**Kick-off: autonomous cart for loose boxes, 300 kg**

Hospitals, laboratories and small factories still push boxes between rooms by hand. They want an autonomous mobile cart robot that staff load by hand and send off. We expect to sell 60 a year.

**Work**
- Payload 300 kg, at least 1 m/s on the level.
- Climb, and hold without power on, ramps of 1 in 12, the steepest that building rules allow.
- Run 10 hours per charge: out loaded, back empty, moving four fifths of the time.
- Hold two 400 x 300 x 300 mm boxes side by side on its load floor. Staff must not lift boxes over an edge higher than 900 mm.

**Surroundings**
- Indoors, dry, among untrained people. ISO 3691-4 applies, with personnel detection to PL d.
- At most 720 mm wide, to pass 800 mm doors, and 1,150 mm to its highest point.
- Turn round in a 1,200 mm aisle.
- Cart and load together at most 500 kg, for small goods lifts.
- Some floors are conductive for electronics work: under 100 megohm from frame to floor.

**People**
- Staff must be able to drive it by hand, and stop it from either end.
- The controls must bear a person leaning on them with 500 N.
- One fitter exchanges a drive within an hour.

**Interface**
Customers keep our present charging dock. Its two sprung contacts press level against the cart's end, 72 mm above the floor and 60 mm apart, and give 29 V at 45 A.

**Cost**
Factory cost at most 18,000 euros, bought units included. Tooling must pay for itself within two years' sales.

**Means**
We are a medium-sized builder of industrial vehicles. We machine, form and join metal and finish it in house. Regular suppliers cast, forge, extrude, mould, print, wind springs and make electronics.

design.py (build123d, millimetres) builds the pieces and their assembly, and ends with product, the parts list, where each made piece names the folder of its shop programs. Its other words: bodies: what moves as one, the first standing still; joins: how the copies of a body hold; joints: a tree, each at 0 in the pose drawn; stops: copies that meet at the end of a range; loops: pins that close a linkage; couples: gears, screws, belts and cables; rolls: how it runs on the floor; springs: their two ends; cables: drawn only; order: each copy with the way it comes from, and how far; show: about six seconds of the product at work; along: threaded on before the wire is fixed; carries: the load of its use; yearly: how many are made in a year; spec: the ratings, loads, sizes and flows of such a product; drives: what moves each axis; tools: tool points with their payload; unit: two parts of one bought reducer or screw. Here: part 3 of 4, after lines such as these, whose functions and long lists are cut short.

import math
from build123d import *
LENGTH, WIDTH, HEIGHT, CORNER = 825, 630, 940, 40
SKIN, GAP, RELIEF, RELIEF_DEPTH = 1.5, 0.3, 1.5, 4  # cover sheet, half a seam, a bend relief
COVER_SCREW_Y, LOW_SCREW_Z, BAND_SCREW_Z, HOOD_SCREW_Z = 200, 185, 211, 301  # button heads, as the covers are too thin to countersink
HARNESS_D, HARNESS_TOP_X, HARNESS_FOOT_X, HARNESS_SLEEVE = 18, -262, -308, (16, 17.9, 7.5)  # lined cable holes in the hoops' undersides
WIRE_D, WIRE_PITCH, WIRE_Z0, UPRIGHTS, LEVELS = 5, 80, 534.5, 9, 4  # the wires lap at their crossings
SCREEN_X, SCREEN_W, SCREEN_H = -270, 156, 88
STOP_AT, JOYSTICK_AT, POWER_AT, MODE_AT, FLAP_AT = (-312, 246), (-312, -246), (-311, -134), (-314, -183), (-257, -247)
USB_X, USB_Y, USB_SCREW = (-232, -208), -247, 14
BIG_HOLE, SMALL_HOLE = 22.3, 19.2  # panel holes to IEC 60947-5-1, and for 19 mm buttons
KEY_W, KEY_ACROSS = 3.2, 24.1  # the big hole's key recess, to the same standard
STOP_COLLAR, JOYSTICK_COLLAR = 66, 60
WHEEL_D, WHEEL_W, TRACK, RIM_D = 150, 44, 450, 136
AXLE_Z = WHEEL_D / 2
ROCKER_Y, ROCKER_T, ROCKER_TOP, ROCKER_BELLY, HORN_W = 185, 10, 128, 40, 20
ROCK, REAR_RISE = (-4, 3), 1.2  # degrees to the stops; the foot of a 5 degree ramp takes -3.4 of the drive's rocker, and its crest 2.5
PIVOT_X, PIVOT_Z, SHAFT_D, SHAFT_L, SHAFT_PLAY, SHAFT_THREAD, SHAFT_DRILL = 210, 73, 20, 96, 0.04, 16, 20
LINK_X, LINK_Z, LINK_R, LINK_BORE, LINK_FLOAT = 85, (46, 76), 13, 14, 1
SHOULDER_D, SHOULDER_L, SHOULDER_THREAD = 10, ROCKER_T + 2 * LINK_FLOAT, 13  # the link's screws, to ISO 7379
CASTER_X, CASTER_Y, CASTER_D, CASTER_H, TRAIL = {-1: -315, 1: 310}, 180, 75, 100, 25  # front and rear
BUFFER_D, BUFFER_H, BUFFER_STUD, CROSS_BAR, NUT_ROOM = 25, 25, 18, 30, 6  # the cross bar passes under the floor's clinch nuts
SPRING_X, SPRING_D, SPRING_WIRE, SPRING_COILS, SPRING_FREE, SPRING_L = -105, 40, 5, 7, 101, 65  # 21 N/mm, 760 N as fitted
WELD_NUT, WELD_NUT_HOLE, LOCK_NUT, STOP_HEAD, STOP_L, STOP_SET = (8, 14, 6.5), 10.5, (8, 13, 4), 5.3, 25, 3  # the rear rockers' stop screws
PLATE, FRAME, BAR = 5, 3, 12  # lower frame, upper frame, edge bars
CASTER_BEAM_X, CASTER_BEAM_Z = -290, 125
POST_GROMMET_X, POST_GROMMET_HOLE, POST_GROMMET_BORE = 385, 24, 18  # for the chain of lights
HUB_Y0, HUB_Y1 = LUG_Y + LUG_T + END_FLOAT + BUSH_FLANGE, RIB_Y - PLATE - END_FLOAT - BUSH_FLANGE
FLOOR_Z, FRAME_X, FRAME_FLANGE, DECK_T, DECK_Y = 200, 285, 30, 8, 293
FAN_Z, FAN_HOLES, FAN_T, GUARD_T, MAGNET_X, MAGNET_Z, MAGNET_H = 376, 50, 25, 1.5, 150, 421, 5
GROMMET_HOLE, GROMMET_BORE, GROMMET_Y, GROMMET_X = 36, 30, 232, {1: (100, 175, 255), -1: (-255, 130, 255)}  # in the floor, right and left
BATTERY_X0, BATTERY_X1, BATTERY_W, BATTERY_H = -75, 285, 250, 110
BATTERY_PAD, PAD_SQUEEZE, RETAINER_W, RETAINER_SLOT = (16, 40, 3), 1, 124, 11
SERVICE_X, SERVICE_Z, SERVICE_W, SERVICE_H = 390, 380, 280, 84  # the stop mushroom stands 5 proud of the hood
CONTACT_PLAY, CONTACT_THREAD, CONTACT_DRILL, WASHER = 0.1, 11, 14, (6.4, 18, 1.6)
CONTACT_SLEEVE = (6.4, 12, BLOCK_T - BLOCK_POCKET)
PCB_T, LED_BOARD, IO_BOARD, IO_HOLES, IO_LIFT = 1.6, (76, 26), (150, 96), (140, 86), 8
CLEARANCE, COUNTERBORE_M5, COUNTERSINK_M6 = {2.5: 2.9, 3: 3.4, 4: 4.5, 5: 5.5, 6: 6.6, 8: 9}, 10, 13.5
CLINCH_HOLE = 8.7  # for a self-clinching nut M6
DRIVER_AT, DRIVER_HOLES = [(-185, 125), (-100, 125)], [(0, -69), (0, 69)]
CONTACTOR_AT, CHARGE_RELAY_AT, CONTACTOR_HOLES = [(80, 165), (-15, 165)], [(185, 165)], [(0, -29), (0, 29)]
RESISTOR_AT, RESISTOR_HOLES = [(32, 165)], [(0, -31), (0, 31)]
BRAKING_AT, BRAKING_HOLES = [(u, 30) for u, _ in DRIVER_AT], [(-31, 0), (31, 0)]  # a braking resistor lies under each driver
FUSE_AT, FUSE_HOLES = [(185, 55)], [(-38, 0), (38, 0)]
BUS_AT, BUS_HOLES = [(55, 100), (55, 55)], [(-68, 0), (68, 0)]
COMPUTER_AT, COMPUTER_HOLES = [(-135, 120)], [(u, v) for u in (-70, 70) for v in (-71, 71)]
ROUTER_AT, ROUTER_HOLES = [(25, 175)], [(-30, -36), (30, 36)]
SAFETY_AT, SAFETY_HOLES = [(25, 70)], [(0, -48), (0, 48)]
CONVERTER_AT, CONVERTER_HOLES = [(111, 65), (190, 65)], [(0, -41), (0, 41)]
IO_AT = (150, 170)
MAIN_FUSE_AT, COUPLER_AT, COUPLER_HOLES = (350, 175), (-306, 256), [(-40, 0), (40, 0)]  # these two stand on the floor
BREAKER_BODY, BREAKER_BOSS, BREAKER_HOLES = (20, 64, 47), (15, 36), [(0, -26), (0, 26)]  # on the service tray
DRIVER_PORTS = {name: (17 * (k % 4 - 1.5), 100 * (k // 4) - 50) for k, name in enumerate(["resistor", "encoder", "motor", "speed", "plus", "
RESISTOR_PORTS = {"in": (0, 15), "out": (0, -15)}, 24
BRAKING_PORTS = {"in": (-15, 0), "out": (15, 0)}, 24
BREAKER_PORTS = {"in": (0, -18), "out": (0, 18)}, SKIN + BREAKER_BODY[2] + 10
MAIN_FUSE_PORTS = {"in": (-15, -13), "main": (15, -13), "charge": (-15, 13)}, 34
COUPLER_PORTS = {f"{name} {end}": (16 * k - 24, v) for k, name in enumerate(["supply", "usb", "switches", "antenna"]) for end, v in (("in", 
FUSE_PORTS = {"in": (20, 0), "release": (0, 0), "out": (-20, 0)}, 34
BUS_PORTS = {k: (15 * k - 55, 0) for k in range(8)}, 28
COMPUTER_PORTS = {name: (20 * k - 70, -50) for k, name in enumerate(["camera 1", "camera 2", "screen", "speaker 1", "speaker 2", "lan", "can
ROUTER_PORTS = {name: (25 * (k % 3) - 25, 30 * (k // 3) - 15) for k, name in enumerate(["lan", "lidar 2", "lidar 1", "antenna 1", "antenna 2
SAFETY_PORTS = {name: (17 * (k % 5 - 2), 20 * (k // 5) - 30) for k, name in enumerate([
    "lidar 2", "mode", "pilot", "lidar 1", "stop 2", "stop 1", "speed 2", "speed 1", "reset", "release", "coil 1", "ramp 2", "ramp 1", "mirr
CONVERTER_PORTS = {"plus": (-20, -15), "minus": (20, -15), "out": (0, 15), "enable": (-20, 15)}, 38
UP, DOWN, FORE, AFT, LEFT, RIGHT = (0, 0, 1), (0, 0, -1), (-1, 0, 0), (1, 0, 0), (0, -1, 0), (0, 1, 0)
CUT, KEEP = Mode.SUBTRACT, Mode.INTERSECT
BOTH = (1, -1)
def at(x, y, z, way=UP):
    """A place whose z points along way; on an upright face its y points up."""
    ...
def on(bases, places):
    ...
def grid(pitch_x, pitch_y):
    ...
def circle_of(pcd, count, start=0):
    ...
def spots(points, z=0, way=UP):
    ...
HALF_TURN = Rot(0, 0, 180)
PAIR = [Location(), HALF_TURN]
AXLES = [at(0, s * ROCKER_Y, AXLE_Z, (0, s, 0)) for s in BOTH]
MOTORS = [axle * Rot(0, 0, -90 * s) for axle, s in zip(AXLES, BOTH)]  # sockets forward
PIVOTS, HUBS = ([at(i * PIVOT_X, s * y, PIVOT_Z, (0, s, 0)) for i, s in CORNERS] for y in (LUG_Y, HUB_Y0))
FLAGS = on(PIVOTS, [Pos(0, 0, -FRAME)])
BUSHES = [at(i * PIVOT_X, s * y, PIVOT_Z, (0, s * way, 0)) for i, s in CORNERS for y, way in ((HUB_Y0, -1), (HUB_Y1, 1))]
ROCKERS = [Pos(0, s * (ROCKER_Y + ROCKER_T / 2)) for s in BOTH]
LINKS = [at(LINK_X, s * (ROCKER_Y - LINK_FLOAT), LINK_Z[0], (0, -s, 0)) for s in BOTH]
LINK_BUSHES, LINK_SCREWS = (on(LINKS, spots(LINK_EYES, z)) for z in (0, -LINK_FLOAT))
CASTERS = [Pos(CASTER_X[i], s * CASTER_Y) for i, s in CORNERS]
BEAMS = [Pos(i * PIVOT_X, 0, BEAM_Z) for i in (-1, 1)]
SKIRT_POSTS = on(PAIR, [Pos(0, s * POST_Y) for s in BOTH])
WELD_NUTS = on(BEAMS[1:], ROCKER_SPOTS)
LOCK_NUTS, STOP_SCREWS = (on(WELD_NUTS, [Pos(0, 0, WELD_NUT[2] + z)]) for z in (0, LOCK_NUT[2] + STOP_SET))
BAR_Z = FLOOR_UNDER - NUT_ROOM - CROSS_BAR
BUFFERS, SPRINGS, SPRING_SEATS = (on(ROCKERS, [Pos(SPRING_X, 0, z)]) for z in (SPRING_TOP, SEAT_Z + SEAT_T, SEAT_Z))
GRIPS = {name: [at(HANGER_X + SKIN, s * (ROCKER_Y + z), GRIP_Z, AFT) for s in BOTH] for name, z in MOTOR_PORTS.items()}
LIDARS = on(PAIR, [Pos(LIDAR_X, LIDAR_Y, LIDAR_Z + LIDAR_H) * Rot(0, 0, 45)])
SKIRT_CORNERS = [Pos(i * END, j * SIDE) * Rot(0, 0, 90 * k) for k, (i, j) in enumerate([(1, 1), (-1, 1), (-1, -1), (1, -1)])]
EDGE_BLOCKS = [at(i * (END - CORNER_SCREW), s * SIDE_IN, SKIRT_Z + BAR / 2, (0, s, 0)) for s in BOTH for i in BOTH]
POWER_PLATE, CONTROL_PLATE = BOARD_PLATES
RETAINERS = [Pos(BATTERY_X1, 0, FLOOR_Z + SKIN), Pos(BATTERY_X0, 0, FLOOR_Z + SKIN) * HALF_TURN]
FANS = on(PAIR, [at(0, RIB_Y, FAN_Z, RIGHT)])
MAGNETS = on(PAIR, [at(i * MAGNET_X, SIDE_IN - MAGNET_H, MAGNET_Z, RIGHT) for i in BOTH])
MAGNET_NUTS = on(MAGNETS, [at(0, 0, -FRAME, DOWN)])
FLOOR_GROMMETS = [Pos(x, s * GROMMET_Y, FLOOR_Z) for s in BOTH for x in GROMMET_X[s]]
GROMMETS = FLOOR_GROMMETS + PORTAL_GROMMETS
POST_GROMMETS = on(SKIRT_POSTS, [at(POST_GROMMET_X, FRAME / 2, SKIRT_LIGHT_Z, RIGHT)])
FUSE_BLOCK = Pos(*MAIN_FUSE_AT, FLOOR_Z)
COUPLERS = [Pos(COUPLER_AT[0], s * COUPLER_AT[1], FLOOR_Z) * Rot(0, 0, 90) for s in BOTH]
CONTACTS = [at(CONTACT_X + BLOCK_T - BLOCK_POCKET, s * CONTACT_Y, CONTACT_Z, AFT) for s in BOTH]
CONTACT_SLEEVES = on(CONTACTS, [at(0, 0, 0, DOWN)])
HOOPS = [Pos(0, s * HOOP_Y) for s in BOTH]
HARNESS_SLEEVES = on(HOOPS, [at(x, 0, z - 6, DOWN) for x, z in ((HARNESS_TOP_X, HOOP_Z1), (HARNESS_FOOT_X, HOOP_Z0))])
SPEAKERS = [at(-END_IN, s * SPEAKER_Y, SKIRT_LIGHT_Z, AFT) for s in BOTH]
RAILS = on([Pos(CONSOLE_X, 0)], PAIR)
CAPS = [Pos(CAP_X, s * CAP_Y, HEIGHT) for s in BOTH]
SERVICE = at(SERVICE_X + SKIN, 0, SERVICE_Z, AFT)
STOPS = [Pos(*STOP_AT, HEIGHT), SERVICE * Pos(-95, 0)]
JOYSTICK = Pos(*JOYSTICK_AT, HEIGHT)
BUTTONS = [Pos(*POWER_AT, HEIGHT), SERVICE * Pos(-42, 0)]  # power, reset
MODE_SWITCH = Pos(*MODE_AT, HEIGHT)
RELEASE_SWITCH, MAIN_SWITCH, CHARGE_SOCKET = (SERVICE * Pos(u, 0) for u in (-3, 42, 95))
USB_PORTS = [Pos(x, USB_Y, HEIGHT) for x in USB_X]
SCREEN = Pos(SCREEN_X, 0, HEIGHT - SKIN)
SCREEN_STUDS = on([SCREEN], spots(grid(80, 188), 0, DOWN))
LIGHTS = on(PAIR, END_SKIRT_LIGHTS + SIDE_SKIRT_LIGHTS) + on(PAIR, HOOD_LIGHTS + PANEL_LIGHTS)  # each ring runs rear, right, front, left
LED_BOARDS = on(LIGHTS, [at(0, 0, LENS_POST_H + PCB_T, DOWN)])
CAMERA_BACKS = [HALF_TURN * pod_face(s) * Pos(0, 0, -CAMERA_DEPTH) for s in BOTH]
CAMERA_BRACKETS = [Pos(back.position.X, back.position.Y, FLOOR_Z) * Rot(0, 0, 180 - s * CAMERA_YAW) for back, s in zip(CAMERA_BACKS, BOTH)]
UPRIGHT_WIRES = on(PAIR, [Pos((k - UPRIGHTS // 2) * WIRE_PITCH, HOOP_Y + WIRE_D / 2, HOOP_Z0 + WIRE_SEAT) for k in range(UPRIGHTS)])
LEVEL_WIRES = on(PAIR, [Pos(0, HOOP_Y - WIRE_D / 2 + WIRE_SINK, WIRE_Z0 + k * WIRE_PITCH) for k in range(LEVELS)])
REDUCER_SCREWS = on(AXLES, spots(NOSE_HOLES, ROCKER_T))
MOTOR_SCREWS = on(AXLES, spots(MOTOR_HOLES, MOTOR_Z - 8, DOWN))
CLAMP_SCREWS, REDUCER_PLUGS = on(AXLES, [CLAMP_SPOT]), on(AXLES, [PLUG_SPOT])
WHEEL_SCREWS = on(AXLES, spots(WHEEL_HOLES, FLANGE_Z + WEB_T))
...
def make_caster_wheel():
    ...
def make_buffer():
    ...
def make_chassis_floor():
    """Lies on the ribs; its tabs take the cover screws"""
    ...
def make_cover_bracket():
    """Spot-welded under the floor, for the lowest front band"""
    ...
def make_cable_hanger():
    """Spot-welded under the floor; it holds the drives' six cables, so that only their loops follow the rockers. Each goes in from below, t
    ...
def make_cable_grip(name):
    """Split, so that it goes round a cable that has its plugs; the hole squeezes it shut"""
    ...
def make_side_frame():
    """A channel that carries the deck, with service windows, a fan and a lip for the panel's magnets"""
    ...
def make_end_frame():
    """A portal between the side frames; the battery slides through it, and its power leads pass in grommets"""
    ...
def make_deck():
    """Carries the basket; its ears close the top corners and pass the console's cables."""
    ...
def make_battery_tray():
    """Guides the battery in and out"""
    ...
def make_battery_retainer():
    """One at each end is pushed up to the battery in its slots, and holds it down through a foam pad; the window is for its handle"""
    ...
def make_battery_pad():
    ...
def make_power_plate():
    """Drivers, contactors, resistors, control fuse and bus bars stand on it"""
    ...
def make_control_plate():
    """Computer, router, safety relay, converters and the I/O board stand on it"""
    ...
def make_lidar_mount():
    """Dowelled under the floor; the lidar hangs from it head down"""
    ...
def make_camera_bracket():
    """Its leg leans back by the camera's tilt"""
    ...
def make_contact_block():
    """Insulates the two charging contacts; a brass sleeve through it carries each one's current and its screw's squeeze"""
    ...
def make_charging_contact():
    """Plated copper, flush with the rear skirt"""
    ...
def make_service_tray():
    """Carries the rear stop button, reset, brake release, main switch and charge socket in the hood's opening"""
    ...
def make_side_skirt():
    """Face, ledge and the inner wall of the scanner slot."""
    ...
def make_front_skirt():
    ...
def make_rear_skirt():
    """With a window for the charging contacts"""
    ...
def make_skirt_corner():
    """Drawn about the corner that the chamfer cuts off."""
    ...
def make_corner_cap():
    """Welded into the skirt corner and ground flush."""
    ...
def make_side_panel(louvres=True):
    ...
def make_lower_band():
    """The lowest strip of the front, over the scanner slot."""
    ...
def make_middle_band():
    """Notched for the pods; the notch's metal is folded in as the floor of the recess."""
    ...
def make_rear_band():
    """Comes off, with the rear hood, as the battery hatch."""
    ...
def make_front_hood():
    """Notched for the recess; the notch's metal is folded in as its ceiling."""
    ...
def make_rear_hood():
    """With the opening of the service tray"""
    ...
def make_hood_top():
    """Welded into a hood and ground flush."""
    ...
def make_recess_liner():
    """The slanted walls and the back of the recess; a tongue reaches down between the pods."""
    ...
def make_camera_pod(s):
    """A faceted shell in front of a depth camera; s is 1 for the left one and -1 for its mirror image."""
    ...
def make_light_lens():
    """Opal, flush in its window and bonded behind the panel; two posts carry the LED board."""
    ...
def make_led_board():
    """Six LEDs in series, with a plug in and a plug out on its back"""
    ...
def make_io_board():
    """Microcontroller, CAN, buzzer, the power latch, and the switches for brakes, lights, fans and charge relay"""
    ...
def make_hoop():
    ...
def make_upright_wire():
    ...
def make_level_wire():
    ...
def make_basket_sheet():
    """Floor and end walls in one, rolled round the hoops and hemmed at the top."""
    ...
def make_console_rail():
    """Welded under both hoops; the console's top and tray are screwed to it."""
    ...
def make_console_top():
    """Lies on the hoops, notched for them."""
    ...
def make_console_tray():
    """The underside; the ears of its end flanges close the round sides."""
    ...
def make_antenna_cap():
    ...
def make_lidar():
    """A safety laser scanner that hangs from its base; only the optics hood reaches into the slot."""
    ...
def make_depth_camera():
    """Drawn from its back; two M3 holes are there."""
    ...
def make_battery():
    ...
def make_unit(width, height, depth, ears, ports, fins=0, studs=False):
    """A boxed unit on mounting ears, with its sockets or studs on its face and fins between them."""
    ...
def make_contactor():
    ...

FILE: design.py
def make_breaker():
    """Screwed to the back of the service tray, with its toggle through it and its studs behind."""
    (width, height, depth), (points, top) = BREAKER_BODY, BREAKER_PORTS
    with BuildPart() as part:
        block(-width / 2, width / 2, -height / 2, height / 2, -SKIN - depth, -SKIN)
        block(-BREAKER_BOSS[0] / 2, BREAKER_BOSS[0] / 2, -BREAKER_BOSS[1] / 2, BREAKER_BOSS[1] / 2, -SKIN, 2)
        block(-6, 6, 2, 10, 2, 17)  # toggle
        posts(spots(points.values(), -SKIN - depth, DOWN), 10, top - SKIN - depth)
        holes(spots(BREAKER_HOLES, -SKIN), 3, 6)
    return part.part


def make_fan():
    """Frame and impeller in one piece"""
    with BuildPart() as part:
        prism(oblong(-30, 30, -30, 30, 4), "z", 0, FAN_T)
        sleeve(26, 57, 0, FAN_T, CUT)
        with PolarLocations(0, 7), Locations(Pos(20.5, 0, 13) * Rot(35, 0, 0)):
            Box(18, 14, 1.2)
        holes(spots(grid(FAN_HOLES, FAN_HOLES), FAN_T), CLEARANCE[3], FAN_T)
    return part.part


def make_fan_guard():
    eyes = spots(grid(FAN_HOLES, FAN_HOLES))
    with BuildPart() as part:
        for d in (14, 28, 42, 56):
            sleeve(d - 3, d, 0, GUARD_T)
        with PolarLocations(0, 4, 45):
            Box(FAN_HOLES / math.sqrt(2), 2, GUARD_T, align=(Align.MIN, Align.CENTER, Align.MIN))
        posts(eyes, 8, GUARD_T)
        holes(on(eyes, [Pos(0, 0, GUARD_T)]), CLEARANCE[3])
    return part.part


def make_speaker():
    with BuildPart() as part:
        prism(oblong(-28, 28, -16, 16, 4), "z", 0, 6)
        prism(oblong(-25, 25, -13, 13, 3), "z", 0, 2, CUT)
        sleeve(0, 24, 6, 16)
    return part.part


def make_screen():
    """Hangs under the console's top; the glass lies below its bezel."""
    with BuildPart() as part:
        prism(oblong(-53, 53, -86, 86, 3), "z", -24, 0)
        prism(oblong(-47, 47, -101, 101, 3), "z", -3, 0)
        prism(oblong(-SCREEN_H / 2, SCREEN_H / 2, -SCREEN_W / 2, SCREEN_W / 2), "z", -5, 0, CUT)
        holes(spots(grid(80, 188)), CLEARANCE[3], 3)
        holes(spots(grid(80, 188)), 5.5, 1)
    return part.part


def make_turned(profile):
    """A round bought part, from its (radius, z) outline."""
    with BuildPart() as part:
        turned(profile)
    return part.part


# Panel controls: z = 0 is the panel's face. Their buttons and levers move as sold, but are drawn fixed at rest
STOP_BARREL = [(0, -14), (11, -14), (11, 2), (15, 2), (14, 11, 0.5), (12.5, 11), (12.5, 15), (0, 15)]
MUSHROOM = [(0, 15), (20, 15, 1), (20, 24, 3), (13, 25.5), (0, 26)]
JOYSTICK_LEVER = [(0, -14), (11, -14), (11, 2), (16, 2), (16, 16, 20), (12, 32, 10), (6.5, 38, 4), (6.5, 45, 4), (9.5, 50, 5), (9.5, 75, 9), (0, 75)]
RELEASE_BUTTON = [(0, -14), (11, -14), (11, 0), (14.5, 0), (14.5, 13, 1), (12, 13), (12, 8), (11.5, 8), (11.5, 10, 0.5), (0, 10)]
PUSH_BUTTON = [(0, -32), (8, -32), (8, -16), (9.5, -16), (9.5, 0), (13, 0), (13, 1), (11, 3), (8.5, 3), (8.5, 2), (8, 2), (8, 3.5, 1), (0, 4)]
MODE_LEVER = [(0, -32), (8, -32), (8, -16), (9.5, -16), (9.5, 0), (14, 0), (14, 0.8), (12, 1.6), (3.2, 1.6), (3.2, 14), (2.6, 14), (2.6, 20, 1), (0, 20)]
SOCKET = [(0, -42), (14, -42), (14, -16), (16, -16), (16, 0), (22, 0), (22, 3), (18, 3), (18, 14), (14, 14), (14, 2), (0, 2)]
ANTENNA = [(0, -8), (3, -8), (3, 0), (22, 0), (22, 12, 4), (0, 12)]
WELD_STUD = [(0, 0), (2.5, 0), (2.5, 0.8), (1.5, 0.8), (1.5, 8), (0, 8)]
POT_MAGNET = [(0, -8), (2, -8), (2, 0), (8, 0), (8, MAGNET_H), (0, MAGNET_H)]
CLINCH_NUT = [(3, -0.9), (CLINCH_HOLE / 2, -0.9), (CLINCH_HOLE / 2, 0), (5.5, 0), (5.5, 4), (3, 4)]


def make_grommet(bore, hole):
    r = hole / 2
    return make_turned([(bore / 2, 2), (r + 4, 2, 1), (r + 4, 0), (r, 0), (r, -FRAME), (r + 2, -FRAME), (r - 1, -FRAME - 2.5), (bore / 2, -FRAME - 2.5)])


def key_lug():
    """Lies in the key recess of panel and collar"""
    block(0.1 - KEY_W / 2, KEY_W / 2 - 0.1, 0, KEY_ACROSS - BIG_HOLE / 2 - 0.2, 0.2 - SKIN, 2)


def make_collar(d):
    with BuildPart() as part:
        turned([(0, 0), (d / 2, 0), (d / 2, 2, 0.8), (0, 2)])
        keyed_holes([Pos(0, 0, 2)])
    return part.part


def make_stop_button():
    with BuildPart() as part:
        turned(STOP_BARREL)
        key_lug()
    return part.part


def make_stop_mushroom():
    with BuildPart() as part:
        turned(MUSHROOM)
        sleeve(29, 30.6, 24.4, 26, CUT)  # the ring round its face
    return part.part


def make_joystick():
    with BuildPart() as part:
        turned(JOYSTICK_LEVER)
        sleeve(20, 30, 32.6, 33.2, CUT)  # the seam between body and boot
        sleeve(11.5, 20, 43.5, 44.5, CUT)  # and that between boot and knob
        key_lug()
    return part.part


def make_release_switch():
    """Lifts the brakes only while it is held in; its guard ring keeps a knock off it"""
    with BuildPart() as part:
        turned(RELEASE_BUTTON)
        key_lug()
    return part.part


def make_control_block():
    """The contact block of a stop button or the brake release, or the joystick's sensor; its ring nut draws the control down on the panel."""
    with BuildPart() as part:
        sleeve(0, 30, -SKIN - 8, -SKIN)
        prism(oblong(-20, 20, -20, 20, 3), "z", -45, -SKIN - 8)
        sleeve(0, 22, -17, -SKIN, CUT)
    return part.part


def make_usb_port():
    with BuildPart() as part:
        prism(oblong(-5.5, 5.5, -19, 19, 4), "z", -SKIN - 7, -SKIN)
        block(-5, 5, -9, 9, -30, -SKIN)
        block(-3.4, 3.4, -7.2, 7.2, -SKIN, 0)
        block(-2.6, 2.6, -6.25, 6.25, -9, 0, CUT)  # USB type A
        block(0, 1.8, -5.5, 5.5, -9, -0.5)
        holes(spots([(0, s * USB_SCREW) for s in BOTH], -SKIN), 2.5, 7)
    return part.part


def make_port_flap():
    """A rubber cover over the service opening."""
    with BuildPart() as part:
        prism(oblong(-12, 12, -22, 22, 2), "z", 0, 2.5)
        prism(oblong(-8, 8, -18, 18, 2), "z", -SKIN, 0)
        prism(oblong(-8.6, 8.6, -18.6, 18.6, 2), "z", -SKIN - 1.5, -SKIN)
    return part.part


# ---------------------------------------------------------------- fasteners
SOCKET_AF = {"ISO4762": {3: 2.5, 4: 3, 5: 4, 6: 5, 8: 6}, "ISO7380": {2.5: 1.5, 3: 2, 4: 2.5, 6: 4}, "ISO10642": {6: 4}, "ultra-low-head": {6: 3}}
HEAD_D = {"ISO4762": {3: 5.5, 4: 7, 5: 8.5, 6: 10, 8: 13}, "ISO7380": {2.5: 4.7, 3: 5.7, 4: 7.6, 6: 10.5}, "ISO10642": {6: 13.4}, "ultra-low-head": {6: 10}, "TAPPING": {2.2: 4.2, 2.9: 5.5}}


def hexagon(across_flats):
    return outline(circle_of(across_flats / math.cos(math.radians(30)), 6))


def make_screw(name):
    """A standard screw from its name, such as ISO4762 M4x8."""
    kind, *_, size = name.split()
    d, length = map(float, size.lstrip("M").split("x"))
    r, head, tip = d / 2, HEAD_D[kind][d] / 2, min(0.12 * d, 0.6)
    shank = [(0, -length), (r - tip, -length), (r, tip - length)]
    profile = {
        "ISO4762": shank + [(r, 0), (head, 0), (head, 0.9 * d), (head - 0.09 * d, d), (0, d)],
        "ISO7380": shank + [(r, 0), (head, 0), (head, 0.08 * d), (0.9 * head, 0.24 * d), (0.7 * head, 0.42 * d), (0.42 * head, 0.55 * d), (0, 0.55 * d)],
        "ultra-low-head": shank + [(r, 0), (head, 0), (head, 0.5), (head - 1.5, 1.5), (0, 1.5)],
        "ISO10642": shank + [(r, r - head), (head, 0), (0, 0)],
        "TAPPING": [(0, -length), (0.1 * d, -length), (r, 0.8 * d - length), (r, 0), (head, 0), (head, 0.48 * d), (0.65 * head, 0.83 * d), (0, 0.83 * d)]}[kind]
    top = profile[-1][1]
    with BuildPart() as part:
        turned(profile)
        if kind == "TAPPING":
            for x, y in ((0.45 * d, 0.1 * d), (0.1 * d, 0.45 * d)):
                block(-x, x, -y, y, top - 0.45 * d, top, CUT)
        else:
            prism(hexagon(SOCKET_AF[kind][d]), "z", top - (0.55 if kind == "ISO4762" else 0.4) * d, top, CUT)
    return part.part


def make_nut(d, across_flats, height):
    with BuildPart() as part:
        prism(hexagon(across_flats), "z", 0, height)
        sleeve(0, d, 0, height, CUT)
    return part.part


def make_standoff(d, across_flats, length, stud, depth):
    """A hexagon post with a stud below and a thread above."""
    with BuildPart() as part:
        prism(hexagon(across_flats), "z", 0, length)
        sleeve(0, d, -stud, 0)
        sleeve(0, d, length - depth, length, CUT)
    return part.part


# Each use of a screw: its standard and its places. All machine screws but those that carry current are set with medium threadlocker
SCREWS = {
    "Reducer screw": ("ISO4762 M6x20", REDUCER_SCREWS), "Motor screw": ("ISO4762 M5x16", MOTOR_SCREWS), "Wheel screw": ("ISO4762 M6x14", WHEEL_SCREWS),
    "Clamp screw": ("ISO4762 M4x12", CLAMP_SCREWS),
    "Shaft screw": ("ISO4762 M8x16", SHAFT_SCREWS), "Flag screw": ("ISO4762 M6x12", FLAG_SCREWS), "Caster screw": ("ISO4762 M8x12", CASTER_SCREWS), "Block screw": ("ISO4762 M5x50", BLOCK_SCREWS),
    "Contact screw": ("ISO4762 M6x30", CONTACT_SCREWS), "Lidar screw": ("ISO4762 M5x12", LIDAR_SCREWS), "Mount screw": ("ISO4762 M5x12", MOUNT_SCREWS),
    "Frame screw": ("ISO4762 M6x16", FRAME_SCREWS), "Portal screw": ("ISO4762 M6x10", PORTAL_SCREWS), "Deck screw": ("ISO10642 M6x16", DECK_SCREWS),
    "Basket screw": ("ultra-low-head socket screw M6x10", BASKET_SCREWS), "Plate screw": ("ISO4762 M6x12", PLATE_SCREWS), "Retainer screw": ("ISO4762 M6x12", RETAINER_SCREWS),
    "Camera screw": ("ISO4762 M3x6", CAMERA_SCREWS), "Bracket screw": ("ISO4762 M6x10", BRACKET_SCREWS), "Fan screw": ("ISO4762 M3x30", FAN_SCREWS),
    "Service screw": ("ISO7380 M6x10", SERVICE_SCREWS), "Power screw": ("ISO4762 M4x8", POWER_SCREWS), "Control screw": ("ISO4762 M4x8", CONTROL_SCREWS),
    "Board screw": ("ISO4762 M3x6", IO_SCREWS), "Wall screw": ("ISO7380 M4x8", WALL_SCREWS), "Skirt screw": ("ISO7380 M3x8", SKIRT_SCREWS),
    "Corner screw": ("ISO7380 M3x8", CORNER_SCREWS), "Panel screw": ("ISO7380 M3x6", PANEL_SCREWS), "Band screw": ("ISO7380 M3x6", BAND_SCREWS),
    "Hood screw": ("ISO7380 M3x6", HOOD_SCREWS), "Lower band screw": ("ISO7380 M3x6", LOW_SCREWS), "Pod screw": ("TAPPING 2.9x9.5", POD_SCREWS),
    "LED screw": ("TAPPING 2.2x6.5", LED_SCREWS), "Console screw": ("ISO7380 M3x6", CONSOLE_SCREWS), "Tray screw": ("ISO7380 M3x6", TRAY_SCREWS),
    "Cap screw": ("TAPPING 2.9x9.5", CAP_SCREWS), "USB screw": ("ISO7380 M2.5x6", USB_SCREWS), "Breaker screw": ("ISO7380 M3x6", BREAKER_SCREWS), "Floor screw": ("ISO4762 M4x8", FLOOR_SCREWS),
}


def copies(places, piece):
    return [place * piece for place in places]


def screws(name):
    return copies(SCREWS[name][1], make_screw(SCREWS[name][0]))


def along_axles(*stations):
    return on(AXLES, [Pos(0, 0, z) for z in stations])


if __name__ == "__main__":
    assembly = Compound(children=[
        Location() * make_base_plate(),  # Base plate-1
        *copies(PAIR, make_edge_bar()),  # Edge bar
        *copies(EDGE_BLOCKS, make_edge_block()),  # Edge block
        *copies(PAIR, make_side_rib()),  # Side rib
        *copies(BEAMS, make_pivot_beam()),  # Pivot beam
        *copies(PIVOTS, make_pivot_lug()),  # Pivot lug
        *copies(SKIRT_POSTS, make_skirt_post()),  # Skirt post
        Pos(SPRING_X, 0, BAR_Z) * make_cross_bar(),  # Cross bar-1
        Pos(CASTER_BEAM_X, 0, CASTER_BEAM_Z) * make_caster_beam(),  # Caster beam-1
        *copies(ROCKERS, make_caster_leg()),  # Caster leg
        *copies(WELD_NUTS, make_weld_nut()),  # Weld nut
        *copies(LOCK_NUTS, make_nut(*LOCK_NUT)),  # Lock nut
        *copies(STOP_SCREWS, make_stop_screw()),  # Stop screw
        *copies(CLINCH_NUTS, make_turned(CLINCH_NUT)),  # Clinch nut
        *copies(ROCKERS, make_rocker()),  # Rocker
        *copies(ROCKERS, make_rear_rocker()),  # Rear rocker
        *copies(HUBS, make_rocker_hub()),  # Rocker hub
        *copies(on(CASTERS, [Pos(0, 0, CASTER_H)]), make_caster_pad()),  # Caster pad
        *copies(BUSHES, make_pivot_bush()),  # Pivot bush
        *copies(PIVOTS, make_pivot_shaft()),  # Pivot shaft
        *copies(FLAGS, make_shaft_flag()),  # Shaft flag
        *copies(LINKS, make_rocker_link()),  # Rocker link
        *copies(LINK_BUSHES, make_link_bush()),  # Link bush
        *copies(LINK_SCREWS, make_link_screw()),  # Link screw
        *copies(AXLES, make_reducer_housing()),  # Reducer housing
        *copies(AXLES, make_reducer_output()),  # Reducer output
        *copies(AXLES, make_reducer_sun()),  # Reducer sun
        *copies(REDUCER_PLUGS, make_reducer_plug()),  # Reducer plug
        *copies(along_axles(11, 22), make_ring(41.1, 55, 10)),  # Output bearing outer
        *copies(along_axles(11, 22), make_ring(35, 41, 10)),  # Output bearing inner
        *copies(along_axles(33), make_ring(35.1, 47, 7)),  # Output seal
        *copies(MOTORS, make_motor_stator()),  # Motor stator
        *copies(AXLES, make_motor_rotor()),  # Motor rotor
        *copies(along_axles(-40), make_ring(21.5, 35, 11)),  # Front motor bearing outer
        *copies(along_axles(-40), make_ring(15, 21.4, 11)),  # Front motor bearing inner
        *copies(along_axles(-110), make_ring(17.2, 28, 8)),  # Rear motor bearing outer
        *copies(along_axles(-110), make_ring(12, 17.1, 8)),  # Rear motor bearing inner
        *copies(MOTORS, make_brake()),  # Brake
        *copies(along_axles(-134.8), make_ring(12, 48, 4.6)),  # Brake disc
        *copies(MOTORS, make_encoder()),  # Encoder
        *copies(along_axles(-153), make_ring(8, 40, 1)),  # Encoder disc
        *copies(AXLES, make_wheel_hub()),  # Wheel hub
        *copies(AXLES, make_tyre()),  # Tyre
        *copies(CASTERS, make_caster_plate()),  # Caster plate
        *copies(CASTERS, make_caster_fork()),  # Caster fork
        *copies(on(CASTERS, [at(TRAIL, 0, CASTER_D / 2, RIGHT)]), make_caster_wheel()),  # Caster wheel
        *copies(BUFFERS, make_buffer()),  # Buffer
        *copies(BUFFERS, make_spring_cap()),  # Spring cap
        *copies(SPRINGS, make_drive_spring()),  # Drive spring
        *copies(SPRING_SEATS, make_spring_seat()),  # Spring seat
        Location() * make_contact_block(),  # Contact block-1
        *copies(CONTACTS, make_charging_contact()),  # Charging contact
        *copies(CONTACT_SLEEVES, make_ring(*CONTACT_SLEEVE)),  # Contact sleeve
        *copies(CONTACT_WASHERS, make_ring(*WASHER)),  # Contact washer
        Location() * make_chassis_floor(),  # Chassis floor-1
        *copies([HALF_TURN * Pos(0, s * COVER_SCREW_Y) for s in BOTH], make_cover_bracket()),  # Cover bracket
        Location() * make_cable_hanger(),  # Cable hanger-1
        *copies(GRIPS["motor"], make_cable_grip("motor")),  # Motor cable grip
        *copies(GRIPS["brake"], make_cable_grip("brake")),  # Brake cable grip
        *copies(GRIPS["encoder"], make_cable_grip("encoder")),  # Encoder cable grip

        *copies(GROMMETS, make_grommet(GROMMET_BORE, GROMMET_HOLE)),  # Grommet
        *copies(POST_GROMMETS, make_grommet(POST_GROMMET_BORE, POST_GROMMET_HOLE)),  # Post grommet
        FUSE_BLOCK * make_unit(62, 50, 24, FUSE_HOLES, MAIN_FUSE_PORTS, studs=True),  # Main fuse-1
        *copies(COUPLERS, make_unit(68, 28, 20, COUPLER_HOLES, COUPLER_PORTS)),  # Harness coupler
        *copies(LIDARS, make_lidar_mount()),  # Lidar mount
        *copies(LIDARS, make_lidar()),  # Lidar
        *copies(DOWELS, make_turned([(0, 0), (1.6, 0), (2, 0.4), (2, 11.6), (1.6, 12), (0, 12)])),  # Dowel
        *copies(PAIR, make_side_frame()),  # Side frame
        *copies(PAIR, make_end_frame()),  # End frame
        *copies(FANS, make_fan()),  # Fan
        *copies(on(FANS, [Pos(0, 0, FAN_T)]), make_fan_guard()),  # Fan guard
        *copies(MAGNETS, make_turned(POT_MAGNET)),  # Panel magnet
        *copies(MAGNET_NUTS, make_nut(4, 7, 3.2)),  # Magnet nut
        POWER_PLATE * make_power_plate(),  # Power plate-1
        *copies(on([POWER_PLATE], spots(DRIVER_AT)), make_unit(80, 126, 38, DRIVER_HOLES, DRIVER_PORTS, fins=9)),  # Servo driver
        *copies(on([POWER_PLATE], spots(CONTACTOR_AT)), make_contactor()),  # Contactor
        POWER_PLATE * Pos(*CHARGE_RELAY_AT[0]) * make_contactor(),  # Charge relay-1
        POWER_PLATE * Pos(*RESISTOR_AT[0]) * make_unit(18, 50, 16, RESISTOR_HOLES, RESISTOR_PORTS, studs=True),  # Precharge resistor-1
        *copies(on([POWER_PLATE], spots(BRAKING_AT)), make_unit(50, 18, 16, BRAKING_HOLES, BRAKING_PORTS, studs=True)),  # Braking resistor
        POWER_PLATE * Pos(*FUSE_AT[0]) * make_unit(62, 30, 24, FUSE_HOLES, FUSE_PORTS, studs=True),  # Control fuse-1
        *copies(on([POWER_PLATE], spots(BUS_AT)), make_unit(124, 24, 18, BUS_HOLES, BUS_PORTS, studs=True)),  # Bus bar
        CONTROL_PLATE * make_control_plate(),  # Control plate-1
        CONTROL_PLATE * Pos(*COMPUTER_AT[0]) * make_unit(190, 130, 44, COMPUTER_HOLES, COMPUTER_PORTS, fins=21),  # Computer-1
        CONTROL_PLATE * Pos(*ROUTER_AT[0]) * make_unit(84, 60, 26, ROUTER_HOLES, ROUTER_PORTS),  # Router-1
        CONTROL_PLATE * Pos(*SAFETY_AT[0]) * make_unit(90, 84, 56, SAFETY_HOLES, SAFETY_PORTS),  # Safety relay-1
        CONTROL_PLATE * Pos(*CONVERTER_AT[0]) * make_unit(74, 70, 32, CONVERTER_HOLES, CONVERTER_PORTS),  # Computer converter-1
        CONTROL_PLATE * Pos(*CONVERTER_AT[1]) * make_unit(74, 70, 32, CONVERTER_HOLES, CONVERTER_PORTS),  # Control converter-1
        *copies(IO_POSTS, make_standoff(3, 5.5, IO_LIFT, 5, 6)),  # Board post
        CONTROL_PLATE * Pos(*IO_AT, IO_LIFT) * make_io_board(),  # IO board-1
        Location() * make_battery_tray(),  # Battery tray-1
        Pos((BATTERY_X0 + BATTERY_X1) / 2, 0, FLOOR_Z + SKIN) * make_battery(),  # Battery-1
        *copies(RETAINERS, make_battery_retainer()),  # Battery retainer
        *copies(on(RETAINERS, [Pos(-13, 0, BATTERY_H - PAD_SQUEEZE)]), make_battery_pad()),  # Battery pad
        *copies(CAMERA_BRACKETS, make_camera_bracket()),  # Camera bracket
        *copies(CAMERA_BACKS, make_depth_camera()),  # Depth camera
        *copies(STANDOFFS, make_standoff(6, 10, SERVICE_X - FRAME_X, 8, 12)),  # Service post
        SERVICE * make_service_tray(),  # Service tray-1
        MAIN_SWITCH * make_breaker(),  # Breaker-1
        RELEASE_SWITCH * make_release_switch(),  # Release switch-1
        RELEASE_SWITCH * make_control_block(),  # Release contacts-1
        CHARGE_SOCKET * make_turned(SOCKET),  # Charge socket-1
        CHARGE_SOCKET * at(0, 0, -SKIN, DOWN) * make_nut(32, 38, 5),  # Socket nut-1
        Location() * make_deck(),  # Deck-1
        *copies(PAIR, make_side_skirt()),  # Side skirt
        Location() * make_rear_skirt(),  # Rear skirt-1
        HALF_TURN * make_front_skirt(),  # Front skirt-1
        *copies(SKIRT_CORNERS, make_skirt_corner()),  # Skirt corner
        *copies(SKIRT_CORNERS, make_corner_cap()),  # Corner cap
        *copies(SPEAKERS, make_speaker()),  # Speaker
        *copies(PAIR, make_side_panel()),  # Side panel
        HALF_TURN * make_lower_band(),  # Lower band-1
        HALF_TURN * make_middle_band(),  # Middle band-1
        HALF_TURN * make_camera_pod(1),  # Left camera pod-1
        HALF_TURN * make_camera_pod(-1),  # Right camera pod-1
        HALF_TURN * make_front_hood(),  # Front hood-1
        HALF_TURN * make_recess_liner(),  # Recess liner-1
        Location() * make_rear_band(),  # Rear band-1
        Location() * make_rear_hood(),  # Rear hood-1
        *copies(PAIR, make_hood_top()),  # Hood top
        *copies(LIGHTS, make_light_lens()),  # Light lens
        *copies(LED_BOARDS, make_led_board()),  # LED board
        Location() * make_basket_sheet(),  # Basket sheet-1
        *copies(HOOPS, make_hoop()),  # Hoop
        *copies(HARNESS_SLEEVES, make_ring(*HARNESS_SLEEVE)),  # Harness sleeve
        *copies(UPRIGHT_WIRES, make_upright_wire()),  # Upright wire
        *copies(LEVEL_WIRES, make_level_wire()),  # Level wire
        *copies(RAILS, make_console_rail()),  # Console rail
        Location() * make_console_top(),  # Console top-1
        Location() * make_console_tray(),  # Console tray-1
        *copies(SCREEN_STUDS, make_turned(WELD_STUD)),  # Screen stud
        SCREEN * make_screen(),  # Touchscreen-1
        *copies(on(SCREEN_STUDS, [Pos(0, 0, 3)]), make_nut(3, 5.5, 2.4)),  # Screen nut
        *copies(CAPS, make_turned(ANTENNA)),  # Antenna
        *copies(CAPS, make_antenna_cap()),  # Antenna cap
        *copies(STOPS, make_collar(STOP_COLLAR)),  # Yellow collar
        *copies(STOPS, make_stop_button()),  # Stop button
        *copies(STOPS, make_stop_mushroom()),  # Stop mushroom
        *copies(STOPS, make_control_block()),  # Stop contacts
        JOYSTICK * make_collar(JOYSTICK_COLLAR),  # Joystick collar-1
        JOYSTICK * make_joystick(),  # Joystick-1
        JOYSTICK * make_control_block(),  # Joystick sensor-1
        *copies(BUTTONS, make_turned(PUSH_BUTTON)),  # Push button
        MODE_SWITCH * make_turned(MODE_LEVER),  # Mode switch-1
        *copies(on(BUTTONS + [MODE_SWITCH], [at(0, 0, -SKIN, DOWN)]), make_nut(19, 22, 3)),  # Button nut
        *copies(USB_PORTS, make_usb_port()),  # USB port
        Pos(*FLAP_AT, HEIGHT) * make_port_flap(),  # Port flap-1
        *screws("Reducer screw"),  # Reducer screw
        *screws("Motor screw"),  # Motor screw
        *screws("Clamp screw"),  # Clamp screw
        *screws("Wheel screw"),  # Wheel screw
        *screws("Shaft screw"),  # Shaft screw
        *screws("Flag screw"),  # Flag screw
        *screws("Caster screw"),  # Caster screw
        *screws("Block screw"),  # Block screw
        *screws("Contact screw"),  # Contact screw
        *screws("Lidar screw"),  # Lidar screw
        *screws("Mount screw"),  # Mount screw
        *screws("Frame screw"),  # Frame screw
        *screws("Portal screw"),  # Portal screw
        *screws("Deck screw"),  # Deck screw
        *screws("Basket screw"),  # Basket screw
        *screws("Plate screw"),  # Plate screw
        *screws("Retainer screw"),  # Retainer screw
        *screws("Camera screw"),  # Camera screw
        *screws("Bracket screw"),  # Bracket screw
        *screws("Fan screw"),  # Fan screw
        *screws("Service screw"),  # Service screw
        *screws("Power screw"),  # Power screw
        *screws("Control screw"),  # Control screw
        *screws("Board screw"),  # Board screw
        *screws("Wall screw"),  # Wall screw
        *screws("Skirt screw"),  # Skirt screw
        *screws("Corner screw"),  # Corner screw
        *screws("Panel screw"),  # Panel screw
        *screws("Band screw"),  # Band screw
        *screws("Hood screw"),  # Hood screw
        *screws("Lower band screw"),  # Lower band screw
        *screws("Pod screw"),  # Pod screw
        *screws("LED screw"),  # LED screw
        *screws("Console screw"),  # Console screw
        *screws("Tray screw"),  # Tray screw
        *screws("Cap screw"),  # Cap screw
        *screws("USB screw"),  # USB screw
        *screws("Breaker screw"),  # Breaker screw
        *screws("Floor screw"),  # Floor screw
    ])


# ---------------------------------------------------------------- the product
WHITE, BLUE, GREY = "#e6e7e9 paint", "#1f4e8e paint", "dark grey paint"
S235, DC01, AL5052, AL6061 = "mild steel S235", "steel DC01", "aluminium 5052-H32", "aluminium 6061-T6"
MOTOR = "brushless servo motor 24 V 400 W 3000 rpm 1.27 Nm (3.18 peak, 3300 top speed), 60 flange, with 1.3 Nm spring-applied brake 24 V 10 W and 2500-line encoder"
REDUCER = "planetary wheel-hub reducer 20:1, 44 Nm (88 peak), 3.5 kN radial, with two 6907 bearings and lip seal"
# The casters' treads drain the frame's static charge to the floor, through their screws in the pads' bare threads
CASTER = "swivel castor 75 x 40, antistatic urethane (under 10 Mohm) on aluminium, ball races, 250 kg"
STOP = "emergency stop button head 22 mm, 40 mm mushroom, latching"


def made(material, finish, *names):
    return {name: {"folder": name.lower().replace(" ", "_"), "material": material, "finish": finish} for name in names}


def bought(what, finish, grams, *threads, **more):
    return {"bought": what, "finish": finish, "grams": grams, **({"threads": [t for some in threads for t in some]} if threads else {}), **more}


def thread(d, pitch, z0, z1, points=((0, 0),), male=False):
    return [{"male": male, "d": d, "pitch": pitch, "from": [x, y, z0], "to": [x, y, z1]} for x, y in points]


def named(name, *numbers):
    return [f"{name}-{n}" for n in numbers]


def run(name, first, last):
    return named(name, *range(first, last + 1))


def put(names, way=None, travel=30):
    return {"put": [names] if isinstance(names, str) else names, **({"from": [round(v, 4) for v in way], "travel": travel} if way else {})}


def led_in(names, *moves):
    """A step by straight moves, listed from the pieces' place outward."""
    return {"put": names, "path": [list(move) for move in moves]}


def axis_of(place):
    return tuple(round(v, 4) + 0 for v in place.z_axis.direction)


def each(name, places, numbers, travel, sign=1):
    """Steps that bring copies in along their own z, those of one direction together."""
    ways = {}
    for n in numbers:
        ways.setdefault(tuple(sign * v + 0 for v in axis_of(places[n - 1])), []).append(f"{name}-{n}")
    return [put(names, way, travel) for way, names in ways.items()]


def drive(name, first=1, last=None):
    standard, places = SCREWS[name]
    return each(name, places, range(first, (last or len(places)) + 1), float(standard.split("x")[-1]) + 2)


def group(name, steps, way, travel):
    return [{"group": name, "steps": steps}, put("@" + name, way, travel)]


def with_nuts(copy):
    """A sheet piece, and the clinch nuts that are pressed into it."""
    return [put(copy), *each("Clinch nut", CLINCH_NUTS, [n for n, name in enumerate(CLINCH_SHEETS, 1) if name == copy], 5)]


def nutted(name, way, travel):
    return [step for n in (1, 2) for step in group(f"{name.lower()} {n}", with_nuts(f"{name}-{n}"), way, travel)]


def lights(first):
    """The two lenses and LED boards of one cover."""
    both = (first, first + 1)
    return each("Light lens", LIGHTS, both, 10) + each("LED board", LIGHTS, both, 10) + drive("LED screw", 2 * first - 1, 2 * first + 2)


def reducer_parts(n):
    return named("Reducer housing", n) + named("Reducer output", n) + named("Reducer sun", n) + named("Output seal", n) + run("Output bearing outer", 2 * n - 1, 2 * n) + run("Output bearing inner", 2 * n - 1, 2 * n)


def motor_parts(n):
    return [f"{name}-{n}" for name in MOTOR_FIXED + MOTOR_TURNING]


def caster_parts(n):
    return [f"Caster {part}-{n}" for part in ("plate", "fork", "wheel")]


MOTOR_FIXED = ["Motor stator", "Front motor bearing outer", "Rear motor bearing outer", "Brake", "Encoder"]
MOTOR_TURNING = ["Motor rotor", "Front motor bearing inner", "Rear motor bearing inner", "Brake disc", "Encoder disc"]
SIDES = [(1, "right", 1), (2, "left", -1)]  # copy number, name, sign of y
CASTER_NAMES = ["front right", "front left", "rear right", "rear left"]


def welded_rocker(plate, k, s):
    """A rocker's plate, with the hub and bushes of corner k; a rear one has its caster's pad too."""
    return [put(plate), put(f"Rocker hub-{k}", (0, s, 0), 80), *[put(f"Caster pad-{k}", DOWN)] * (k > 2), *each("Pivot bush", BUSHES, (2 * k - 1, 2 * k), 30)]


def caster_steps(k):
    return [put(caster_parts(k), DOWN), *drive("Caster screw", 4 * k - 3, 4 * k)]


def shaft_steps(k, s):
    return [*group(f"{CASTER_NAMES[k - 1]} shaft", [put(f"Pivot shaft-{k}"), put(f"Shaft flag-{k}", (0, -s, 0), 10), *drive("Shaft screw", k, k)], (0, -s, 0), SHAFT_L + 5), put(f"Flag screw-{k}", (0, -s, 0))]


def rocker_steps(n, side, s):
    """The rear rocker goes in first, with the link on it; then a jack lifts the drive's rocker against its spring. Each is pinned by its own shaft at once."""
    out, inward, screw = (0, s, 0), (0, -s, 0), SHOULDER_L + SHOULDER_THREAD + 2
    return [
        *group(f"{side} rear rocker", [
            *welded_rocker(f"Rear rocker-{n}", n + 2, s), *caster_steps(n + 2),
            *group(f"{side} link", [put(f"Rocker link-{n}"), put(run("Link bush", 2 * n - 1, 2 * n), inward, 15)], inward, 10), put(f"Link screw-{2 * n}", inward, screw)], DOWN, 190), *shaft_steps(n + 2, s),
        *group(f"{side} rocker", [
            *welded_rocker(f"Rocker-{n}", n, s), put(reducer_parts(n), inward, 70), *drive("Reducer screw", 6 * n - 5, 6 * n), put(motor_parts(n), inward), *drive("Motor screw", 4 * n - 3, 4 * n),
            put(f"Clamp screw-{n}", UP, 60), put(f"Reducer plug-{n}", UP, 20),
            *group(f"{side} wheel", [put(f"Wheel hub-{n}"), {**put(f"Tyre-{n}"), "in_place": "poured"}], out, 50), *drive("Wheel screw", 6 * n - 5, 6 * n),
            put(f"Spring seat-{n}", UP, 50), put(f"Drive spring-{n}", UP, 50)], DOWN, 160), *shaft_steps(n, s),
        put(f"Link screw-{2 * n - 1}", inward, screw), *caster_steps(n)]


def stop_steps(n, way):
    return [put(f"Yellow collar-{n}", way), put([f"Stop button-{n}", f"Stop mushroom-{n}"], way), put(f"Stop contacts-{n}", [-v for v in way], 20)]


def skirt_corner_steps(n):
    way = SKIRT_CORNERS[n - 1].position
    return group(f"skirt corner {n}", [put(f"Skirt corner-{n}"), put(f"Corner cap-{n}", UP, 10)], (math.copysign(0.7071, way.X), math.copysign(0.7071, way.Y), 0), 120)


CABLE_GRIPS = [copy for name in GRIPS for copy in run(f"{name.title()} cable grip", 1, 2)]
# The console is fitted to the basket on the bench. Its leads are drawn through the hoops bare-ended, and get their plugs at the hoops' feet.
CONSOLE_STEPS = [
    *group("console", [put("Console top-1"), put(run("Screen stud", 1, 4), DOWN, 10), put("Touchscreen-1", DOWN, 50), put(run("Screen nut", 1, 4), DOWN, 10),
                       put(run("Antenna", 1, 2), UP, 12), put(run("Antenna cap", 1, 2), UP), *drive("Cap screw"), *stop_steps(1, UP),
                       put("Joystick collar-1", UP), put("Joystick-1", UP), put("Joystick sensor-1", DOWN, 20), put(["Push button-1", "Mode switch-1"], UP, 40), put(named("Button nut", 1, 3), DOWN, 35),
                       put(run("USB port", 1, 2), DOWN, 20), *drive("USB screw"), put("Port flap-1", UP, 10)], UP, 70), *drive("Console screw"),
    put("Console tray-1", DOWN, 60), *drive("Tray screw")]
# The frame is clamped on trestles until the drives are in. A drive comes out again from below on a jack, with no cover off: one link screw, one flag screw and its own short shaft.
ORDER = [
    put("Base plate-1"), put(run("Edge bar", 1, 2), UP), put(run("Edge block", 1, 4), UP), *nutted("Side rib", UP, 30),
    *[step for n in (1, 2) for step in group(f"pivot beam {n}", [put(f"Pivot beam-{n}"), put(run("Pivot lug", 2 * n - 1, 2 * n), DOWN)], UP, 150)],
    put(run("Weld nut", 1, 2), AFT, 10), *group("caster beam", [put("Caster beam-1"), put(run("Caster leg", 1, 2), DOWN), put(run("Caster pad", 1, 2), DOWN)], UP, 150),
    put(run("Skirt post", 1, 4), UP), put("Cross bar-1", UP), put(run("Spring cap", 1, 2), DOWN, 10), put(run("Buffer", 1, 2), DOWN, BUFFER_STUD + 2),
    *[step for n in (1, 2) for step in group(f"stop screw {n}", [put(f"Stop screw-{n}"), put(f"Lock nut-{n}", FORE, STOP_L)], AFT, STOP_L)], *each("Post grommet", POST_GROMMETS, (1, 2, 3, 4), 10),
    *group("contacts", [put("Contact block-1"), put(run("Charging contact", 1, 2), AFT, 10), put(run("Contact sleeve", 1, 2), FORE), put(run("Contact washer", 1, 2), FORE, 5),
                        *drive("Contact screw")], UP, 60), *drive("Block screw"),
    *group("floor", [
        *with_nuts("Chassis floor-1"), put(run("Cover bracket", 1, 2) + ["Cable hanger-1"], DOWN), put(CABLE_GRIPS, AFT, 10), put(run("Grommet", 1, len(FLOOR_GROMMETS)), UP, 10),
        *[step for n in (1, 2) for step in group(f"lidar {n}", [put(f"Lidar mount-{n}"), put(run("Dowel", 2 * n - 1, 2 * n), UP, 15), put(f"Lidar-{n}", DOWN), *drive("Lidar screw", 4 * n - 3, 4 * n)], DOWN, 30)],
        *drive("Mount screw"), put(["Main fuse-1", *run("Harness coupler", 1, 2)], UP), *drive("Floor screw")], UP, 120),
    *nutted("Side frame", UP, 120), *drive("Frame screw"), *nutted("End frame", UP, 250), *drive("Portal screw"), *each("Grommet", GROMMETS, range(len(FLOOR_GROMMETS) + 1, len(GROMMETS) + 1), 10),
    *each("Fan", FANS, (1, 2), 60), *each("Fan guard", FANS, (1, 2), 40), *drive("Fan screw"), *each("Panel magnet", MAGNETS, (1, 2, 3, 4), 10), *each("Magnet nut", MAGNET_NUTS, (1, 2, 3, 4), 8),
    put("Battery tray-1", AFT, 530), *group("front retainer", [put("Battery retainer-2"), put("Battery pad-2", DOWN, 5)], UP, 250), *drive("Retainer screw", 3),
    *group("power plate", [put("Power plate-1"), put(run("Servo driver", 1, 2) + run("Braking resistor", 1, 2) + run("Contactor", 1, 2) + run("Bus bar", 1, 2) + ["Charge relay-1", "Precharge resistor-1", "Control fuse-1"], RIGHT),
                           *drive("Power screw")], UP, 250),
    *group("control plate", [put("Control plate-1"), put(["Computer-1", "Router-1", "Safety relay-1", "Computer converter-1", "Control converter-1"], LEFT), *drive("Control screw"),
                             put(run("Board post", 1, 4), LEFT, 10), put("IO board-1", LEFT), *drive("Board screw")], UP, 250),
    *drive("Plate screw"), put("Battery-1", AFT, 500), *group("rear retainer", [put("Battery retainer-1"), put("Battery pad-1", DOWN, 5)], AFT, 130), *drive("Retainer screw", 1, 2),
    *[step for n in (1, 2) for step in group(f"camera {n}", [put(f"Camera bracket-{n}"), put(f"Depth camera-{n}", axis_of(CAMERA_BACKS[n - 1])), *drive("Camera screw", 2 * n - 1, 2 * n)], UP, 120)],
    *drive("Bracket screw"), put(run("Service post", 1, 4), AFT, 10),
    *group("service tray", [put("Service tray-1"), *stop_steps(2, AFT), put("Push button-2", AFT, 40), put("Button nut-2", FORE, 35),
                            put("Release switch-1", AFT), put("Release contacts-1", FORE, 20), put("Breaker-1", FORE), *drive("Breaker screw"),
                            put("Charge socket-1", AFT, 50), put("Socket nut-1", FORE, 45)], AFT, 110), *drive("Service screw"),
    put("Deck-1", UP), *drive("Deck screw"),
    *[step for side in SIDES for step in rocker_steps(*side)],
    *group("rear skirt", [put("Rear skirt-1"), *lights(1)], AFT, 70), *group("right skirt", [put("Side skirt-1"), *lights(3)], RIGHT, 70),
    *group("front skirt", [put("Front skirt-1"), *lights(5), put(run("Speaker", 1, 2), AFT, 20)], FORE, 70), *group("left skirt", [put("Side skirt-2"), *lights(7)], LEFT, 70),
    *drive("Wall screw"), *drive("Skirt screw"), *[step for n in (1, 2, 3, 4) for step in skirt_corner_steps(n)], *drive("Corner screw"),
    *group("basket", [put("Hoop-1"), put(run("Upright wire", 1, UPRIGHTS), RIGHT), put(run("Level wire", 1, LEVELS), LEFT), put("Basket sheet-1", LEFT, 40),
                      *group("left hoop", [put("Hoop-2"), put(run("Upright wire", UPRIGHTS + 1, 2 * UPRIGHTS), LEFT), put(run("Level wire", LEVELS + 1, 2 * LEVELS), RIGHT)], LEFT, 40),
                      put(run("Console rail", 1, 2), DOWN, 20), put(run("Harness sleeve", 1, 4), DOWN, 12), *CONSOLE_STEPS], UP, 30),
    led_in(run("Basket screw", 1, 2), (0, 0, 15), (150, 0, 0)), *drive("Basket screw", 3),
    put("Lower band-1", FORE, 100), *drive("Lower band screw"), put("Rear band-1", AFT, 100),
    *group("middle band", [put("Middle band-1"), put(["Left camera pod-1", "Right camera pod-1"], UP, 50), *drive("Pod screw")], FORE, 100), *drive("Band screw"),
    *group("rear hood", [put("Rear hood-1"), put("Hood top-1", UP, 10), *lights(9)], AFT, 100),
    *group("front hood", [put("Front hood-1"), put("Hood top-2", UP, 10), put("Recess liner-1", DOWN, 70), *lights(13)], FORE, 100), *drive("Hood screw"),
    *group("right panel", [put("Side panel-1"), *lights(11)], RIGHT, 40), *group("left panel", [put("Side panel-2"), *lights(15)], LEFT, 40), *drive("Panel screw"),
]

LIT_COVERS = ["Rear skirt-1", "Side skirt-1", "Front skirt-1", "Side skirt-2", "Rear hood-1", "Side panel-1", "Front hood-1", "Side panel-2"]
JOINS = [
    # MAG fillets on the frame and the rockers
    *[[name, "Base plate-1", "weld"] for name in run("Edge bar", 1, 2) + run("Edge block", 1, 4) + run("Side rib", 1, 2) + run("Skirt post", 1, 4)],
    *[[name, f"Side rib-{n}", "weld"] for n in (1, 2) for name in run("Pivot beam", 1, 2) + ["Cross bar-1", "Caster beam-1"]],
    *[[f"Pivot lug-{k}", f"Pivot beam-{(k + 1) // 2}", "weld"] for k in (1, 2, 3, 4)],
    *[[f"{name}-{k}", plate, "weld"] for name, front in (("Rocker hub", "Rocker"), ("Caster pad", "Caster leg")) for k, plate in enumerate(run(front, 1, 2) + run("Rear rocker", 1, 2), 1)],
    *[[f"{name}-{n}", beam, "weld"] for name, beam in (("Caster leg", "Caster beam-1"), ("Weld nut", "Pivot beam-2")) for n in (1, 2)],
    # Spot welds, stud welds, and resistance welds at the wires' crossings; each grid is welded flat before it goes on its hoop, not wire by wire as in the order
    *[[name, "Chassis floor-1", "weld"] for name in run("Cover bracket", 1, 2) + ["Cable hanger-1"]],
    *[[name, "Console top-1", "weld"] for name in run("Screen stud", 1, 4)],
    *[[f"Upright wire-{n * UPRIGHTS + i + 1}", f"Level wire-{n * LEVELS + j + 1}", "weld"] for n in (0, 1) for i in range(UPRIGHTS) for j in range(LEVELS)],
    # TIG seams on the basket and the covers
    *[[name, f"Hoop-{n}", "weld"] for n in (1, 2) for name in run("Upright wire", (n - 1) * UPRIGHTS + 1, n * UPRIGHTS) + run("Level wire", (n - 1) * LEVELS + 1, n * LEVELS) + run("Console rail", 1, 2) + ["Basket sheet-1"]],
    *[[f"Corner cap-{n}", f"Skirt corner-{n}", "weld"] for n in (1, 2, 3, 4)],
    ["Hood top-1", "Rear hood-1", "weld"], ["Hood top-2", "Front hood-1", "weld"], ["Recess liner-1", "Front hood-1", "weld"],
    # Pressed, clamped, moulded on, bonded and snapped
    *[[f"Clinch nut-{n}", name, "press"] for n, name in enumerate(CLINCH_SHEETS, 1)],
    *[[f"Pivot bush-{k}", f"Rocker hub-{(k + 1) // 2}", "press"] for k in range(1, len(BUSHES) + 1)],
    *[[f"Link bush-{2 * n - 1}", f"Rocker link-{n}", "press"] for n in (1, 2)],
    *[[f"Dowel-{k}", f"Lidar mount-{(k + 1) // 2}", "press"] for k in (1, 2, 3, 4)],

    *[[f"Motor rotor-{n}", f"Reducer sun-{n}", "clamp"] for n in (1, 2)],  # tightened to 4 Nm through the housing, after the motor's flange screws
    *[[f"Reducer plug-{n}", f"Reducer housing-{n}", "press"] for n in (1, 2)],
    *[[f"Tyre-{n}", f"Wheel hub-{n}", "overmould"] for n in (1, 2)],
    *[[f"Light lens-{k + 1}", LIT_COVERS[k // 2], "glue"] for k in range(len(LIGHTS))],  # acrylic transfer tape
    *[[f"Battery pad-{n}", f"Battery retainer-{n}", "glue"] for n in (1, 2)], *[[f"Harness sleeve-{k}", f"Hoop-{(k + 1) // 2}", "glue"] for k in (1, 2, 3, 4)],
    *[[f"Speaker-{n}", "Front skirt-1", "glue"] for n in (1, 2)], *[[f"Antenna-{n}", "Console top-1", "glue"] for n in (1, 2)],
    *[[f"Panel magnet-{k}", f"Side panel-{(k + 1) // 2}", "magnet"] for k in (1, 2, 3, 4)],
    *[[f"Grommet-{k}", name, "snap"] for k, name in enumerate(["Chassis floor-1"] * len(FLOOR_GROMMETS) + named("End frame", 1, 1, 2, 2), 1)],
    *[[f"Post grommet-{k}", f"Skirt post-{k}", "snap"] for k in (1, 2, 3, 4)],
    *[[name, "Cable hanger-1", "snap"] for name in CABLE_GRIPS], ["Port flap-1", "Console top-1", "snap"],
]


def hub_parts(k):
    return [f"Rocker hub-{k}"] + run("Pivot bush", 2 * k - 1, 2 * k)


# The floor holds the rockers, which swing only where it isn't flat.
BODIES, JOINTS, LOOPS, STOPPED = {"frame": ["Base plate-1"]}, [], [], []
for n, side, s in SIDES:
    BODIES[f"{side} rocker"] = [f"{name}-{n}" for name in ["Rocker", "Spring seat", "Reducer housing", "Reducer plug", "Output seal"] + MOTOR_FIXED] + hub_parts(n) + [f"Link screw-{2 * n - 1}"] + [
        copy for name, count in (("Output bearing outer", 2), ("Reducer screw", 6), ("Motor screw", 4)) for copy in run(name, count * (n - 1) + 1, count * n)]
    BODIES[f"{side} rear rocker"] = [f"Rear rocker-{n}", f"Link screw-{2 * n}", f"Link bush-{2 * n}", f"Caster pad-{n + 2}", f"Caster plate-{n + 2}"] + hub_parts(n + 2) + run("Caster screw", 4 * n + 5, 4 * n + 8)
    BODIES[f"{side} link"] = [f"Rocker link-{n}", f"Link bush-{2 * n - 1}"]
    BODIES[f"{side} wheel"] = [f"{name}-{n}" for name in ("Wheel hub", "Tyre", "Reducer output")] + run("Output bearing inner", 2 * n - 1, 2 * n) + run("Wheel screw", 6 * n - 5, 6 * n)
    BODIES[f"{side} rotor"] = [f"{name}-{n}" for name in MOTOR_TURNING + ["Reducer sun", "Clamp screw"]]
    hub, pins = s * (HUB_Y0 + HUB_Y1) / 2, [[LINK_X, s * (ROCKER_Y - SHOULDER_L / 2), z] for z in LINK_Z]
    LOOPS.append({"between": [f"{side} link", f"{side} rear rocker"], "type": "slot", "at": pins[1], "axis": LEFT, "along": UP})
    STOPPED += [{"joint": f"{side} {joint}", "at": angle, "between": [copy, other]} for joint, angle, copy, other in (
        ("rocker", ROCK[0], f"Rocker-{n}", "Pivot beam-1"), ("rocker", ROCK[1], f"Rocker-{n}", f"Buffer-{n}"),
        ("rear rocker", REAR_ROCK[0], f"Link bush-{2 * n}", f"Rocker link-{n}"), ("rear rocker", REAR_ROCK[1], f"Rear rocker-{n}", f"Stop screw-{n}"))]
    JOINTS += [{"name": f"{side} rocker", "type": "hinge", "on": "frame", "moves": f"{side} rocker", "at": [-PIVOT_X, hub, PIVOT_Z], "axis": LEFT, "range": ROCK,
                "after": {f"{side} rear rocker": REAR_ROCK[0]}, "holds_by": "load"},
               {"name": f"{side} link", "type": "hinge", "on": f"{side} rocker", "moves": f"{side} link", "at": pins[0], "axis": LEFT},
               {"name": f"{side} rear rocker", "type": "hinge", "on": "frame", "moves": f"{side} rear rocker", "at": [PIVOT_X, hub, PIVOT_Z], "axis": LEFT, "range": REAR_ROCK,
                "after": {f"{side} rocker": ROCK[0]}, "holds_by": "load"},
               {"name": f"{side} wheel", "type": "hinge", "on": f"{side} rocker", "moves": f"{side} wheel", "at": [0, s * TRACK / 2, AXLE_Z], "axis": LEFT},
               {"name": f"{side} rotor", "type": "hinge", "on": f"{side} rocker", "moves": f"{side} rotor", "at": [0, s * (ROCKER_Y - 70), AXLE_Z], "axis": LEFT}]
for n, (name, place) in enumerate(zip(CASTER_NAMES, CASTERS), 1):
    x, y, _ = place.position
    BODIES[f"{name} fork"], BODIES[f"{name} caster wheel"] = [f"Caster fork-{n}"], [f"Caster wheel-{n}"]
    JOINTS += [{"name": f"{name} swivel", "type": "hinge", "on": "frame" if x < 0 else f"{name.split()[1]} rear rocker", "moves": f"{name} fork", "at": [x, y, 85], "axis": UP},
               {"name": f"{name} caster", "type": "hinge", "on": f"{name} fork", "moves": f"{name} caster wheel", "at": [x + TRAIL, y, CASTER_D / 2], "axis": LEFT}]

# ---------------------------------------------------------------- cables
RED, BLACK, ORANGE, GREEN, SIGNAL, LAN, YELLOW = (f"{colour} plastic" for colour in ("red", "black", "orange", "green", "grey", "blue", "yellow"))
BEND, LOOP_X = 3.4, -92  # a cable's bend radius, in diameters; the front of the drive cables' loops
